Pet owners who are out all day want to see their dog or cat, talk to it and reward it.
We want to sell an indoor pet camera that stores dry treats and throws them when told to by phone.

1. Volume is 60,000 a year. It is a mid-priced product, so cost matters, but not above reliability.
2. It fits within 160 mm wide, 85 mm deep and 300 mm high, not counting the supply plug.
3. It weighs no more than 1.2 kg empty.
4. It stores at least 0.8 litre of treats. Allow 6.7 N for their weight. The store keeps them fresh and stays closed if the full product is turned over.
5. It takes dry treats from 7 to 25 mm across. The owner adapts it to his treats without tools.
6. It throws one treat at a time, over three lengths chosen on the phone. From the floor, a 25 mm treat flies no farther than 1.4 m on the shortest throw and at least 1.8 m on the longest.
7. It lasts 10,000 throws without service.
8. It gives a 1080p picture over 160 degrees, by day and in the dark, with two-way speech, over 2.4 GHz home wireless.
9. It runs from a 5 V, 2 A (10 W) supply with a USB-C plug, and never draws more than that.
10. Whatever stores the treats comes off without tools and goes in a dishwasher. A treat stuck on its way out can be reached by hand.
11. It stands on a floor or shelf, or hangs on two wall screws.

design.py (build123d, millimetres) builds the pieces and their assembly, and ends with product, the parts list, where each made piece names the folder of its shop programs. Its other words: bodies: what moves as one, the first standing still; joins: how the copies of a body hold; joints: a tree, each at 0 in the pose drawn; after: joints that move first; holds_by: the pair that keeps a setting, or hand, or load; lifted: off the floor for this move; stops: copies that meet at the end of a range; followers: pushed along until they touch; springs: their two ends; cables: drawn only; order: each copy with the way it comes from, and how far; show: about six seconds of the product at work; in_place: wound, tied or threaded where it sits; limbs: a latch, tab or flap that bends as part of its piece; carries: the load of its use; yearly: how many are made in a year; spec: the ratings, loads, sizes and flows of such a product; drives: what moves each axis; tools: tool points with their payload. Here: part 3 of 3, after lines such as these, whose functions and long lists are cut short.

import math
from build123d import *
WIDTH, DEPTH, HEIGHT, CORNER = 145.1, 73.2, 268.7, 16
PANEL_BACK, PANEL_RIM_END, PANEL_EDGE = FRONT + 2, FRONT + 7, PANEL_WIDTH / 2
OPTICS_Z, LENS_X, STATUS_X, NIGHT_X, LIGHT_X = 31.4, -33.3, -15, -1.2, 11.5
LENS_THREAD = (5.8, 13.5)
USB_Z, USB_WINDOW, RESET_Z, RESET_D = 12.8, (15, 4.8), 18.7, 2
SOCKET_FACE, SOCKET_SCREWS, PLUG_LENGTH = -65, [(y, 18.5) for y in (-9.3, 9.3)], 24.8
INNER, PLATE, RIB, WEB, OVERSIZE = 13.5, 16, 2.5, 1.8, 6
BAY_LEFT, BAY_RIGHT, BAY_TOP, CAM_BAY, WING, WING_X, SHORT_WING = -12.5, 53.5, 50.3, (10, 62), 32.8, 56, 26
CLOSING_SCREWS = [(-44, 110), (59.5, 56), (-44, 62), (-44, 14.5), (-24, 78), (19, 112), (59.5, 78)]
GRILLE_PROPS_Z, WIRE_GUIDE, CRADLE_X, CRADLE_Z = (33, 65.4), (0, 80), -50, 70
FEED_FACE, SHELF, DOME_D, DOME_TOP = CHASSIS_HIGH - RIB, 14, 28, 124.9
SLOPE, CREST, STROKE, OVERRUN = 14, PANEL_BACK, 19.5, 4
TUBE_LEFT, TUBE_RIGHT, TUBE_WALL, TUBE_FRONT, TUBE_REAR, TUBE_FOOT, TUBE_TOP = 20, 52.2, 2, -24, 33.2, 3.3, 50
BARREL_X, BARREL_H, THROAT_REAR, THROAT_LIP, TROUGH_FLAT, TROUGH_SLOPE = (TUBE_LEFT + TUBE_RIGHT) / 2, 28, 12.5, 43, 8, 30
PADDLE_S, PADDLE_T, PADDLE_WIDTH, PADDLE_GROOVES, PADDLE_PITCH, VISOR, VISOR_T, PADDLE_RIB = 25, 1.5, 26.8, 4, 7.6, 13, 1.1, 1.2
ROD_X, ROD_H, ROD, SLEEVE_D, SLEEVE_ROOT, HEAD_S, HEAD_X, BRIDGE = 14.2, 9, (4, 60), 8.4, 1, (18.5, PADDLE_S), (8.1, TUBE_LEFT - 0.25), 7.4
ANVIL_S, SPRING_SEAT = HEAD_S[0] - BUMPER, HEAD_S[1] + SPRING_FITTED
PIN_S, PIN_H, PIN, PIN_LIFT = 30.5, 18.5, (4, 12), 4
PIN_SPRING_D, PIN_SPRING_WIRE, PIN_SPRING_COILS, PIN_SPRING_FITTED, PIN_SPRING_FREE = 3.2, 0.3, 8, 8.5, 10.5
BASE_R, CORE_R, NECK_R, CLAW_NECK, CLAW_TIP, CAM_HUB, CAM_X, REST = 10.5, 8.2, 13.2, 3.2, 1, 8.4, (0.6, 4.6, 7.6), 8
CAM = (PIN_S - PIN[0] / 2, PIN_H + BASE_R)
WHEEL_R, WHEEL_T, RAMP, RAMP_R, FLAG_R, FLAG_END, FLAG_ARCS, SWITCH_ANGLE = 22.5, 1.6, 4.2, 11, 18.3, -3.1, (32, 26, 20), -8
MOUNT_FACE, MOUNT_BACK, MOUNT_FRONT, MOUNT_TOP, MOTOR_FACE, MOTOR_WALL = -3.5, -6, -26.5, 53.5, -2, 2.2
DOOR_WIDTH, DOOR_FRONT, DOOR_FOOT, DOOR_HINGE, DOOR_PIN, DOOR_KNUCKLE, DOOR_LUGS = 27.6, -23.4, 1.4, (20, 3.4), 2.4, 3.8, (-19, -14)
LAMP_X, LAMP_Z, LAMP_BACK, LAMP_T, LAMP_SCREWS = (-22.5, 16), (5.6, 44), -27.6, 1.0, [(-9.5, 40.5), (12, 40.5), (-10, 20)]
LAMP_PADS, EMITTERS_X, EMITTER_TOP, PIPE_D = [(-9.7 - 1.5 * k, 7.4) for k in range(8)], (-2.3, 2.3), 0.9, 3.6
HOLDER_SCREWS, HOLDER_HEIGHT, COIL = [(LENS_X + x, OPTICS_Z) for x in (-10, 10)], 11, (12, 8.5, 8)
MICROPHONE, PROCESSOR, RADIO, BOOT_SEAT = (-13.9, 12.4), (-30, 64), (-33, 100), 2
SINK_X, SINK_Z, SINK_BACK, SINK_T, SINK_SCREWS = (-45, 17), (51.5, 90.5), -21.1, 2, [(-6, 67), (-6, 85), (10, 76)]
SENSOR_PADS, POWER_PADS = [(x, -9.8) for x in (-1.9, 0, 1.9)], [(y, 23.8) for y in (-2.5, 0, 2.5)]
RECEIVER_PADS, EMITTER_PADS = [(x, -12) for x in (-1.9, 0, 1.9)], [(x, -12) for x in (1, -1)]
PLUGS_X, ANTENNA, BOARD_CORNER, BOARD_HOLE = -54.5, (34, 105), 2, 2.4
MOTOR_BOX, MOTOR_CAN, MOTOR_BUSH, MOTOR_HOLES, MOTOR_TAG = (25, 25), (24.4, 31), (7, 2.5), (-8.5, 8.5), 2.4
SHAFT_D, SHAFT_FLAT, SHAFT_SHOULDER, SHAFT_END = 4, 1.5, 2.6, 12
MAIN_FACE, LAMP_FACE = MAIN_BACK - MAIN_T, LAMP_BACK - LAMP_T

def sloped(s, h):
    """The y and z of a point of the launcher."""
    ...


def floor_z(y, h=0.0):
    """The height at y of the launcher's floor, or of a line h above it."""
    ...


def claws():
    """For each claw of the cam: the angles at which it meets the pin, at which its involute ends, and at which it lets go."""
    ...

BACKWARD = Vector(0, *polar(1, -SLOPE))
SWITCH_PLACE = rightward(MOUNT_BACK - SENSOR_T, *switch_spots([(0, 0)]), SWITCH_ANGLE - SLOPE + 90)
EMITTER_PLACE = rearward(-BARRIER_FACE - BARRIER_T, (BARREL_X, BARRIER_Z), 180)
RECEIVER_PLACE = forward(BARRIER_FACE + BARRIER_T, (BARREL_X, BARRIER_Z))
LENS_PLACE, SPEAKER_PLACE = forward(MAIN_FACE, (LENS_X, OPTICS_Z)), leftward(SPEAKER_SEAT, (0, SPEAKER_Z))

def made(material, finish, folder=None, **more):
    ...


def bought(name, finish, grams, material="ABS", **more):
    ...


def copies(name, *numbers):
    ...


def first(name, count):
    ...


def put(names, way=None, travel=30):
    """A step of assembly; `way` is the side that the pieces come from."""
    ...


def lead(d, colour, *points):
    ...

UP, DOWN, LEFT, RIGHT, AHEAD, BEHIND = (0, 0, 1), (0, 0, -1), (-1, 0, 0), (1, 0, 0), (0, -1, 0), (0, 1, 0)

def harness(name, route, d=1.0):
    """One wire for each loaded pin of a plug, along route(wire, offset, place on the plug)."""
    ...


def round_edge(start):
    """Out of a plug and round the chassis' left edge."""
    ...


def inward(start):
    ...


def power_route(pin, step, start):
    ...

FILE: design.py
def launch_route(pin, step, start):
    y, z = sloped(*CAM)
    x, side = MOTOR_FACE - MOTOR_BOX[1] - MOTOR_CAN[1] - MOTOR_TAG / 2, y + MOTOR_HOLES[pin]
    return [*inward(start), ((-55 + 1.5 * step, -8 + 6 * pin, 56), (0, 0.6 * pin, -1)), ((x, side, z + 10), DOWN), ((x, side, z + 0.75), DOWN)]


def index_route(pin, step, start):
    end, x = (SWITCH_PLACE * Pos(*SENSOR_PADS[pin])).position, BAY_LEFT + 1.4
    return [*inward(start), ((-42, -11.5, start.Z), RIGHT), ((-27, -6, 56 + 1.2 * step), (1, 0.5, -0.3)), ((x, 10, 52 + 1.2 * step), (0, 1, -0.3)),
            ((x, end.Y - 2, end.Z + 7), (0, 0.3, -1)), (end, RIGHT)]


def speaker_route(pin, step, start):
    end = (SPEAKER_PLACE * Pos(-6 * step, 14, -2.5)).position
    return [*inward(start), ((-53, end.Y - 3, start.Z - 6), (0, 0.4, -1)), (end, LEFT)]


def feed_route(pin, step, start):
    side, z = MOTOR_HOLES[pin], FEED_FACE - MOTOR_BOX[1] - MOTOR_CAN[1] - MOTOR_TAG + 0.6
    return [*inward(start), ((-42, -9, start.Z), RIGHT), ((-34 + 1.2 * step, side / 2, 80), DOWN), ((-24, side, z), RIGHT), ((-0.75, side, z), RIGHT)]


def receiver_route(pin, step, start):
    end, y = (RECEIVER_PLACE * Pos(*RECEIVER_PADS[pin])).position, SHORT_WING - 1 + 1.1 * step
    return [*round_edge(start), ((PLUGS_X - 10, PLATE, start.Z), BEHIND), ((-WING_X, y, start.Z - 2), RIGHT), ((WIRE_GUIDE[0], y, WIRE_GUIDE[1]), RIGHT),
            (end + (-5, 7, 6), (1, 0, -1)), (end, AHEAD)]


def emitter_route(pin, step, start):
    end, y, z = (EMITTER_PLACE * Pos(*EMITTER_PADS[pin])).position, -28 + 1.2 * step, SINK_Z[1] + 1.3
    return [((-9, y, z), RIGHT), ((SINK_X[1] - 2, y, z), RIGHT), ((TUBE_LEFT + 1, y, z - 8), DOWN), (end + (-6, -7, 5), (1, 0, -1)), (end, BEHIND)]


def filter_route(pin, step, start):
    z = OPTICS_Z + 12 + 2 * step
    return [(start + (-3, -3, 1), (-1, 0, 0.4)), ((LENS_X + COIL[0] / 2, MAIN_FACE - COIL[2] + 2, z), LEFT)]


def lamp_route(pin, step, start):
    """With a loop of slack, so that the plug goes in while the front panel is held aside."""
    x, z = LAMP_PADS[pin]
    return [((start.X, PANEL_BACK + 2, start.Z - 3), DOWN), ((start.X, LAMP_BACK, start.Z - 6), BEHIND), (((start.X + x) / 2, MAIN_FACE, z + 3.3), (0.8, 0, -1)),
            ((x, LAMP_BACK, z), AHEAD)]


RADIO_JACK, ANTENNA_FEED = (RADIO[0] + 7.7, MAIN_FACE - 2.4, RADIO[1] + 4.4), (ANTENNA[0] - 15, -PLATE - 1, ANTENNA[1])
PLUG_END = SOCKET_FACE - PLUG_LENGTH
GEARMOTOR = "25 mm spur gear motor 5 V 227:1 21 rpm, 1.39 N m and 1.67 A stalled, gears for 0.39 N m steady and 0.78 N m briefly, with suppression capacitor"
GEARMOTOR_HOLES = [{"male": False, "d": 3, "pitch": 0.5, "from": [x, 0, 0], "to": [x, 0, -5]} for x in MOTOR_HOLES]
LENS = "M12 x 0.5 board lens, 160 degrees, corrected for day and night"

# What touches the treats is of a food-contact grade. The cam wheel is black, so that its flags stop infrared.
# Claws, latch pin and guide rod, which lie outside the treats' path, are greased for life with a silicone and PTFE grease of food grade (NSF H1).
# The lens is locked with lacquer once it is focused. The cam is hardened after sintering.
PIECES = {
    "Lid": made("copolyester", "#d6d4cf plastic"),
    "Hopper": made("copolyester", "#c4c1ba plastic"),
    "Treat insert": made("PP", "#8d8b87 plastic"),
    "Shell": made("ABS", "#eeeeee plastic"),
    "Side grille": made("ABS", "#eeeeee plastic"),
    "Base plate": made("ABS", "#bdbdbd plastic"),
    "Jam door": made("acetal (POM)", "#2a2a2a plastic"),
    "Foot mat": made("rubber EPDM", "#5a5a5a rubber"),
    "Front panel": made("PC-ABS", "#2b2b2b plastic"),
    "Status window": made("PC", "#3fe3ec plastic", "bar_window"),
    "Light sensor window": made("PC", "#6b6b6b plastic", "bar_window"),
    "Infrared window": made("PC", "#161616 plastic"),
    "Microphone boot": made("silicone", "black rubber"),
    "Front chassis": made("PC-ABS", "#3a3a3a plastic"),
    "Rear chassis": made("PC-ABS", "#3a3a3a plastic"),
    "Feed wheel": made("PP", "white plastic"),
    "Feed vanes": made("TPE", "#d9d2bd rubber"),
    "Feed coupling": made("sintered stainless steel", "stainless steel"),
    "Launch tube": made("PC-ABS", "#1c1c1c plastic"),
    "Motor mount": made("acetal (POM)", "#1c1c1c plastic"),
    "Cam": made("sintered steel", "blackened steel"),
    "Cam wheel": made("acetal (POM)", "black plastic"),
    "Paddle": made("acetal (POM)", "#303030 plastic"),
    "Launch spring": made("stainless steel 304", "stainless steel"),
    "Pin spring": made("stainless steel 304", "stainless steel"),
    "Bumper": made("foam", "#d0a04a foam"),
    "Main board": made("FR4", "green"),
    "Lamp board": made("FR4", "green"),
    "Emitter board": made("FR4", "green"),
    "Receiver board": made("FR4", "green"),
    "Socket board": made("FR4", "green"),
    "Sensor board": made("FR4", "green"),
    "Heat sink": made("aluminium A380", "aluminium"),
    "Thermal pad": made("silicone", "#8fa3b8 rubber"),
    "Speaker gasket": made("foam", "black foam"),
    **{f"{name} motor": bought(GEARMOTOR, "steel", 86, "mild steel S235", threads=GEARMOTOR_HOLES) for name in ("Feed", "Launch")},
    **{f"{name} motor shaft": bought(GEARMOTOR, "steel", 1.7, "mild steel S235") for name in ("Feed", "Launch")},
    "Lid seal": bought("O-ring 114 x 2.62, food-grade silicone, 40 Shore A", "#d6d4cf rubber", 2.3, "silicone"),
    "Guide rod": {"bought": "ISO2338 4x60", "material": "stainless steel 304", "finish": "stainless steel"},
    "Latch pin": bought("hardened and ground stainless dowel pin ISO 8734 C1, 4 x 12", "stainless steel", 1.2, "stainless steel 420"),
    "Lens barrel": bought(LENS, "#262626 plastic", 3, threads=[{"male": True, "d": 12, "pitch": 0.5, "from": [0, 0, LENS_THREAD[1]], "to": [0, 0, LENS_THREAD[0]]}]),
    "Lens glass": bought(LENS, "#3a1828 plastic", 0.5, "glass"),
    "Lens holder": bought("M12 x 0.5 lens holder with switched infrared-cut filter, latching coil 5 V 30 ohm, holes 20 apart", "black plastic", 3,
                          threads=[{"male": False, "d": 12, "pitch": 0.5, "from": [0, 0, HOLDER_HEIGHT], "to": [0, 0, 5]}]),
    "Barrier emitter": bought("infrared LED 3 mm, 940 nm, 1.3 V 20 mA 0.03 W", "#c8d2e6 plastic", 0.1, "PC"),
    "Phototransistor": bought("phototransistor 3 mm with daylight filter, 30 V", "black plastic", 0.1, "PC"),
    "Microphone": bought("electret microphone capsule 4 x 1.5, surface mount, 2 V", "aluminium", 0.1, "aluminium 5052-H32"),
    "Speaker": bought("speaker 20 x 38, 8 ohm 1.5 W", "black plastic", 11),
    "Optical switch": bought("slotted optical switch, 3 mm gap, 5 V, open collector", "black plastic", 0.2),
    "Video processor": bought("1080p video processor with built-in memory, QFN-88, 0.7 W", "black plastic", 0.3),
    "Image sensor": bought("1080p CMOS image sensor, 1/2.9 inch, two MIPI lanes, 0.13 W", "#20283a plastic", 0.2),
    "Radio module": bought("ESP32-C3-WROOM-02U 2.4 GHz module with U.FL jack, 3.3 V", "steel", 1.5, "FR4"),
    "Antenna": bought("self-adhesive flexible 2.4 GHz antenna with coaxial lead", "black plastic", 0.5, "PET"),
    "USB socket": bought("upright USB-C receptacle 5 V 3 A", "stainless steel", 0.8, "stainless steel 304"),
    "USB plug": bought("USB-C plug of the 5 V 2 A supply lead", "#e6e6e6 plastic", 2.5),
    **{f"{name} {part}": bought(f"JST {kind} keyed {part}, {amps} A", "#f2ecd8 plastic", 0.3, "PA6") for part in ("socket", "plug")
       for name, kind, amps in (("Power", "PH 3-pin", 2), ("Motor", "PH 2-pin", 2), ("Sensor", "GH 3-pin", 1), ("Two-pin", "GH 2-pin", 1),
                                ("Four-pin", "GH 4-pin", 1), ("Eight-pin", "GH 8-pin", 1))},
    **{f"{name} screw": {"bought": "TAPPING 2.9x9.5"} for name in ("Chassis", "Base", "Deck", "Launcher", "Grille")},
    **{f"{name} screw": {"bought": "TAPPING 2.2x6.5"} for name in ("Main board", "Heat sink", "Panel", "Lamp board", "Lens holder", "Sensor", "Barrier", "Socket board", "Speaker")},
    # The motors' screws have a nylon locking patch
    **{f"{name} motor screw": {"bought": "ISO7045 M3x6"} for name in ("Launch", "Feed")},
    "Gearbox screw": {"bought": "TAPPING 2.9x25"},
}
for piece_name, piece in PIECES.items():
    if "folder" in piece:
        piece["folder"] = piece["folder"] or piece_name.lower().replace(" ", "_")

SOCKETS = ["Power socket-1", *first("Motor socket", 2), *first("Sensor socket", 2), *first("Two-pin socket", 2), "Four-pin socket-1", "Eight-pin socket-1"]
LEAD_PLUGS = [name.replace("socket", "plug") for name in SOCKETS]
WINDOWS = ["Status window-1", "Light sensor window-1", "Infrared window-1"]
DOOR_LATCH = (BARREL_X, DOOR_FRONT + 0.7, floor_z(DOOR_FRONT, -2.2))
DOOR_FLEX, HOLDS, GEARMOTOR_SPEED = 8, [round(hold) for _, hold, _ in claws()], 126

product = {
    "name": "Pet camera treat dispenser",
    "yearly": 60000,
    "pieces": PIECES,
    "bodies": {
        "frame": ["Rear chassis-1"],
        "feed wheel": ["Feed motor shaft-1", "Feed coupling-1", "Feed wheel-1", "Feed vanes-1"],
        "cam": ["Launch motor shaft-1", "Cam-1", "Cam wheel-1"],
        "paddle": ["Paddle-1", "Pin spring-1"],
        "latch pin": ["Latch pin-1"],
        "door": ["Jam door-1"],
    },
    "joins": [
        ["Lid seal-1", "Lid-1", "press"], ["Lid seal-1", "Hopper-1", "press"],
        ["Treat insert-1", "Hopper-1", "rests"], ["Hopper-1", "Shell-1", "snap"], ["Foot mat-1", "Base plate-1", "glue"],
        *[[name, "Front panel-1", "glue"] for name in WINDOWS], ["Microphone-1", "Lamp board-1", "solder"], ["Microphone boot-1", "Microphone-1", "press"],
        ["Feed vanes-1", "Feed wheel-1", "overmould"], ["Feed wheel-1", "Hopper-1", "snap"], ["Feed coupling-1", "Feed motor shaft-1", "glue"],
        ["Cam-1", "Launch motor shaft-1", "glue"], ["Cam wheel-1", "Cam-1", "press"], ["Guide rod-1", "Motor mount-1", "press"], ["Bumper-1", "Guide rod-1", "press"],
        ["Optical switch-1", "Sensor board-1", "solder"], *[[name, "Emitter board-1", "solder"] for name in first("Barrier emitter", 5)],
        *[[name, "Receiver board-1", "solder"] for name in first("Phototransistor", 5)],
        *[[name, "Main board-1", "solder"] for name in ("Video processor-1", "Image sensor-1", "Radio module-1", *SOCKETS)],
        *[[plug, socket, "press"] for plug, socket in zip(LEAD_PLUGS, SOCKETS)],
        ["Thermal pad-1", "Heat sink-1", "glue"], ["Antenna-1", "Front chassis-1", "glue"], ["Speaker gasket-1", "Side grille-1", "glue"],
        ["USB socket-1", "Socket board-1", "solder"], ["USB plug-1", "USB socket-1", "press"],
    ],
    # A throw: the cam turns back to the claw that is wanted, then forward until that claw's flag darkens the switch, and a small current holds it there.
    # The feed wheel turns, in steps of about 4 mm at its rim with pauses of 0.15 s, until a treat has fallen through the light barrier onto the drawn paddle; then the cam turns on and lets go.
    # With treats of 25 that takes half a turn on average, and up to two. A stall reverses the wheel for a quarter turn;
    # after six empty turns the owner is told.
    "joints": [
        {"name": "feed", "type": "hinge", "on": "frame", "moves": "feed wheel", "at": [0, 0, FEED_FACE], "axis": UP},
        {"name": "launch", "type": "hinge", "on": "frame", "moves": "cam", "at": [MOTOR_FACE, *sloped(*CAM)], "axis": RIGHT},
        {"name": "throw", "type": "slide", "on": "frame", "moves": "paddle", "at": [ROD_X, *sloped(PIN_S, ROD_H)], "axis": BACKWARD, "range": [0, STROKE]},
        {"name": "latch", "type": "slide", "on": "paddle", "moves": "latch pin", "at": [ROD_X, *sloped(PIN_S, PIN_H)], "axis": RIGHT, "range": [0, PIN_LIFT]},
        # Shut, the door is held by its latch; open, it hangs free. It opens with the product lifted.
        {"name": "jam door", "type": "hinge", "on": "frame", "moves": "door", "at": [BARREL_X, *DOOR_HINGE], "axis": RIGHT, "range": [0, 80],
         "after": {"door latch": DOOR_FLEX}, "lifted": True, "holds_by": "hand"},
    ],
    "limbs": [{"name": "door latch", "of": "Jam door-1", "box": [[BARREL_X - 6, DOOR_FRONT - 3, 0], [BARREL_X + 6, DOOR_FRONT + 2, DOOR_LATCH[2]]],
               "at": DOOR_LATCH, "axis": RIGHT, "range": [0, DOOR_FLEX]}],
    "followers": [{"joint": "throw", "between": ["Latch pin-1", "Cam-1"], "toward": -1}],
    "stops": [
        {"joint": "throw", "at": 0, "between": ["Paddle-1", "Bumper-1"]}, {"joint": "throw", "at": STROKE, "between": ["Paddle-1", "Motor mount-1"]},
        {"joint": "latch", "at": 0, "between": ["Latch pin-1", "Cam wheel-1"]}, {"joint": "latch", "at": PIN_LIFT, "between": ["Latch pin-1", "Paddle-1"]},
    ],
    "springs": [
        {"copy": "Launch spring-1", "from": ["paddle", [ROD_X, *sloped(HEAD_S[1], ROD_H)]], "to": ["frame", [ROD_X, *sloped(SPRING_SEAT, ROD_H)]]},
        {"copy": "Pin spring-1", "from": ["latch pin", [CAM_X[1] + PIN[1], *sloped(PIN_S, PIN_H)]], "to": ["paddle", [CAM_X[1] + PIN[1] + PIN_SPRING_FITTED, *sloped(PIN_S, PIN_H)]]},
    ],
    # Rated is what the gearboxes bear steadily; the peaks are what the bridges' current limits allow, under the 0.78 N m that they bear briefly.
    "drives": [
        {"joint": "feed", "by": ["Feed motor-1", "Feed motor shaft-1"], "rated": 0.39, "peak": 0.56, "speed": GEARMOTOR_SPEED},
        {"joint": "launch", "by": ["Launch motor-1", "Launch motor shaft-1"], "rated": 0.39, "peak": 0.7, "speed": GEARMOTOR_SPEED},
    ],
    "tools": [{"on": "Paddle-1", "at": [BARREL_X, *sloped(PADDLE_S, 10)], "payload_kg": 0.01}],
    "carries": [{"on": ["Hopper-1"], "newtons": 6.7}],
    # Supply: 5 V, 2 A from the USB-C lead, through the socket board's 2 A fuse and the power lead (5 V, reset, ground).
    # Rails on the main board: 5 V for the bridges, amplifier, lamps and switches; 3.3 V 0.6 A, 2.8 V 0.05 A, 1.8 V 0.15 A and 1.2 V 0.6 A for logic and image sensor.
    # The lamp board makes its own 2.8 V for the light sensor and the microphone.
    # Launch motor (limited to 0.89 A) and feed motor (0.74 A): the two bridges of a DRV8848, each by its own pair of wires; only the cam's holding current
    # Cam's switch and the light barrier's receiver: inputs of the radio module's controller, each by three wires (5 V, signal, ground).
    # Light barrier's emitters: 5 V 0.05 A, by a pair of wires in a four-pin plug. Coil of the infrared-cut filter: a DRV8837 bridge, by a pair of wires; it waits while a motor runs.
    # Speaker: PAM8302A amplifier, held to 0.5 W while a motor runs, by a pair of wires. Antenna: the module's U.FL jack, by a coaxial lead.
    # Microphone, light sensor, status light and night lamps: the video processor, by the lamp board's eight wires. There is no brake, fan or stop button.
    "cables": [
        lead(2, "white", ((PLUG_END, 0, USB_Z), LEFT), ((PLUG_END - 14, -5, USB_Z - 5), (-1, -0.8, -0.7)), ((PLUG_END - 28, -28, 1.1), (-0.6, -1, 0)), ((PLUG_END - 42, -42, 1.1), (-1, -0.4, 0))),
        *harness("power", power_route, 1.2), *harness("launch", launch_route), *harness("feed", feed_route), *harness("index", index_route),
        *harness("receiver", receiver_route), *harness("emitter", emitter_route), *harness("speaker", speaker_route),
        *harness("filter", filter_route, 0.7), *harness("lamps", lamp_route, 0.7),
        lead(1.1, "grey", (RADIO_JACK, RIGHT), ((-8, MAIN_FACE - 2.4, ANTENNA[1] - 3), (1, 0, 0.25)), (ANTENNA_FEED, RIGHT)),
    ],
    "order": [
        {"group": "lamps", "steps": [put("Lamp board-1"), put("Microphone-1", AHEAD), put("Microphone boot-1", AHEAD)]},
        {"group": "front unit", "steps": [put("Front panel-1"), put(WINDOWS, BEHIND), put("@lamps", BEHIND), put(first("Lamp board screw", 3), BEHIND)]},
        {"group": "cam", "steps": [put("Cam-1"), put("Cam wheel-1", LEFT)]},
        {"group": "paddle", "steps": [
            put("Paddle-1"), put("Pin spring-1", LEFT), put("Latch pin-1", LEFT), put("Launch spring-1", BACKWARD, 45)]},
        {"group": "cam sensor", "steps": [put("Sensor board-1"), put("Optical switch-1", RIGHT)]},
        {"group": "launcher", "steps": [
            put("Motor mount-1"), put(["Launch motor-1", "Launch motor shaft-1"], LEFT), put(first("Launch motor screw", 2), RIGHT),
            put("@cam sensor", LEFT), put(first("Sensor screw", 2), LEFT), put("@cam", RIGHT), put("Bumper-1", RIGHT), put("@paddle", RIGHT),
            put("Guide rod-1", -BACKWARD, 60), put("Launch tube-1", -BACKWARD, 80), put(first("Gearbox screw", 2), LEFT)]},
        {"group": "emitters", "steps": [put("Emitter board-1"), put(first("Barrier emitter", 5), BEHIND)]},
        {"group": "receivers", "steps": [put("Receiver board-1"), put(first("Phototransistor", 5), AHEAD)]},
        {"group": "inlet", "steps": [put("Socket board-1"), put("USB socket-1", LEFT)]},
        {"group": "side unit", "steps": [
            put("Side grille-1"), put("Speaker gasket-1", RIGHT), put("Speaker-1", RIGHT), put(first("Speaker screw", 2), RIGHT),
            put("@inlet", RIGHT), put(first("Socket board screw", 2), RIGHT)]},
        {"group": "wheel", "steps": [put("Feed wheel-1"), {"put": ["Feed vanes-1"], "in_place": "poured"}]},
        {"group": "hopper", "steps": [put("Hopper-1"), put("@wheel", UP, 150), put("Treat insert-1", UP, 150)]},
        {"group": "lid", "steps": [put("Lid-1"), {"put": ["Lid seal-1"], "in_place": "opened"}]},
        {"group": "main board", "steps": [
            put("Main board-1"), put(["Video processor-1", "Image sensor-1", "Radio module-1", *SOCKETS], AHEAD), put("Lens holder-1", AHEAD),
            put(first("Lens holder screw", 2), BEHIND), put(["Lens barrel-1", "Lens glass-1"], AHEAD)]},
        {"group": "heat sink", "steps": [put("Heat sink-1"), put("Thermal pad-1", BEHIND)]},
        {"group": "base", "steps": [put("Base plate-1"), put("Jam door-1", UP)]},
        put("Rear chassis-1"),
        {"put": ["Feed motor-1", "Feed motor shaft-1"], "path": [[0, 0, -SHAFT_END - 1], [0, -40, 0]]}, put(first("Feed motor screw", 2), UP), put("Feed coupling-1", UP),
        put("@launcher", AHEAD, 60), put(first("Launcher screw", 3), AHEAD), put("@side unit", LEFT), put(first("Grille screw", 2), AHEAD),
        put("Front chassis-1", AHEAD, 45), put(first("Chassis screw", len(CLOSING_SCREWS)), BEHIND),
        put("@emitters", AHEAD), put(copies("Barrier screw", 1, 2), AHEAD), put("@receivers", BEHIND), put(copies("Barrier screw", 3, 4), BEHIND),
        put("@main board", AHEAD), put(first("Main board screw", 4), AHEAD), put("@heat sink", AHEAD), put(first("Heat sink screw", 3), AHEAD),
        put("Antenna-1", AHEAD), put(LEAD_PLUGS, AHEAD), put("@front unit", AHEAD, 40), put(first("Panel screw", 4), AHEAD),
        put("Shell-1", UP, 135), put(first("Deck screw", 2), UP), put("@base", DOWN), put(first("Base screw", 6), DOWN), put("Foot mat-1", DOWN),
        put("@hopper", UP), put("@lid", UP), put("USB plug-1", LEFT),
    ],
    "show": [step for k, (hold, arc) in enumerate(zip(HOLDS, FLAG_ARCS), 1) for step in (
        {"move": {"launch": hold}, "seconds": 1, "steady": True}, {"move": {"feed": 180 * k}, "seconds": 1.5, "steady": True},
        {"move": {"launch": hold + arc}, "seconds": 0.3, "steady": True})],
    "spec": {"size": [None, DEPTH, HEIGHT], "grams": 1000, "volts": 5, "watts": 10},
}
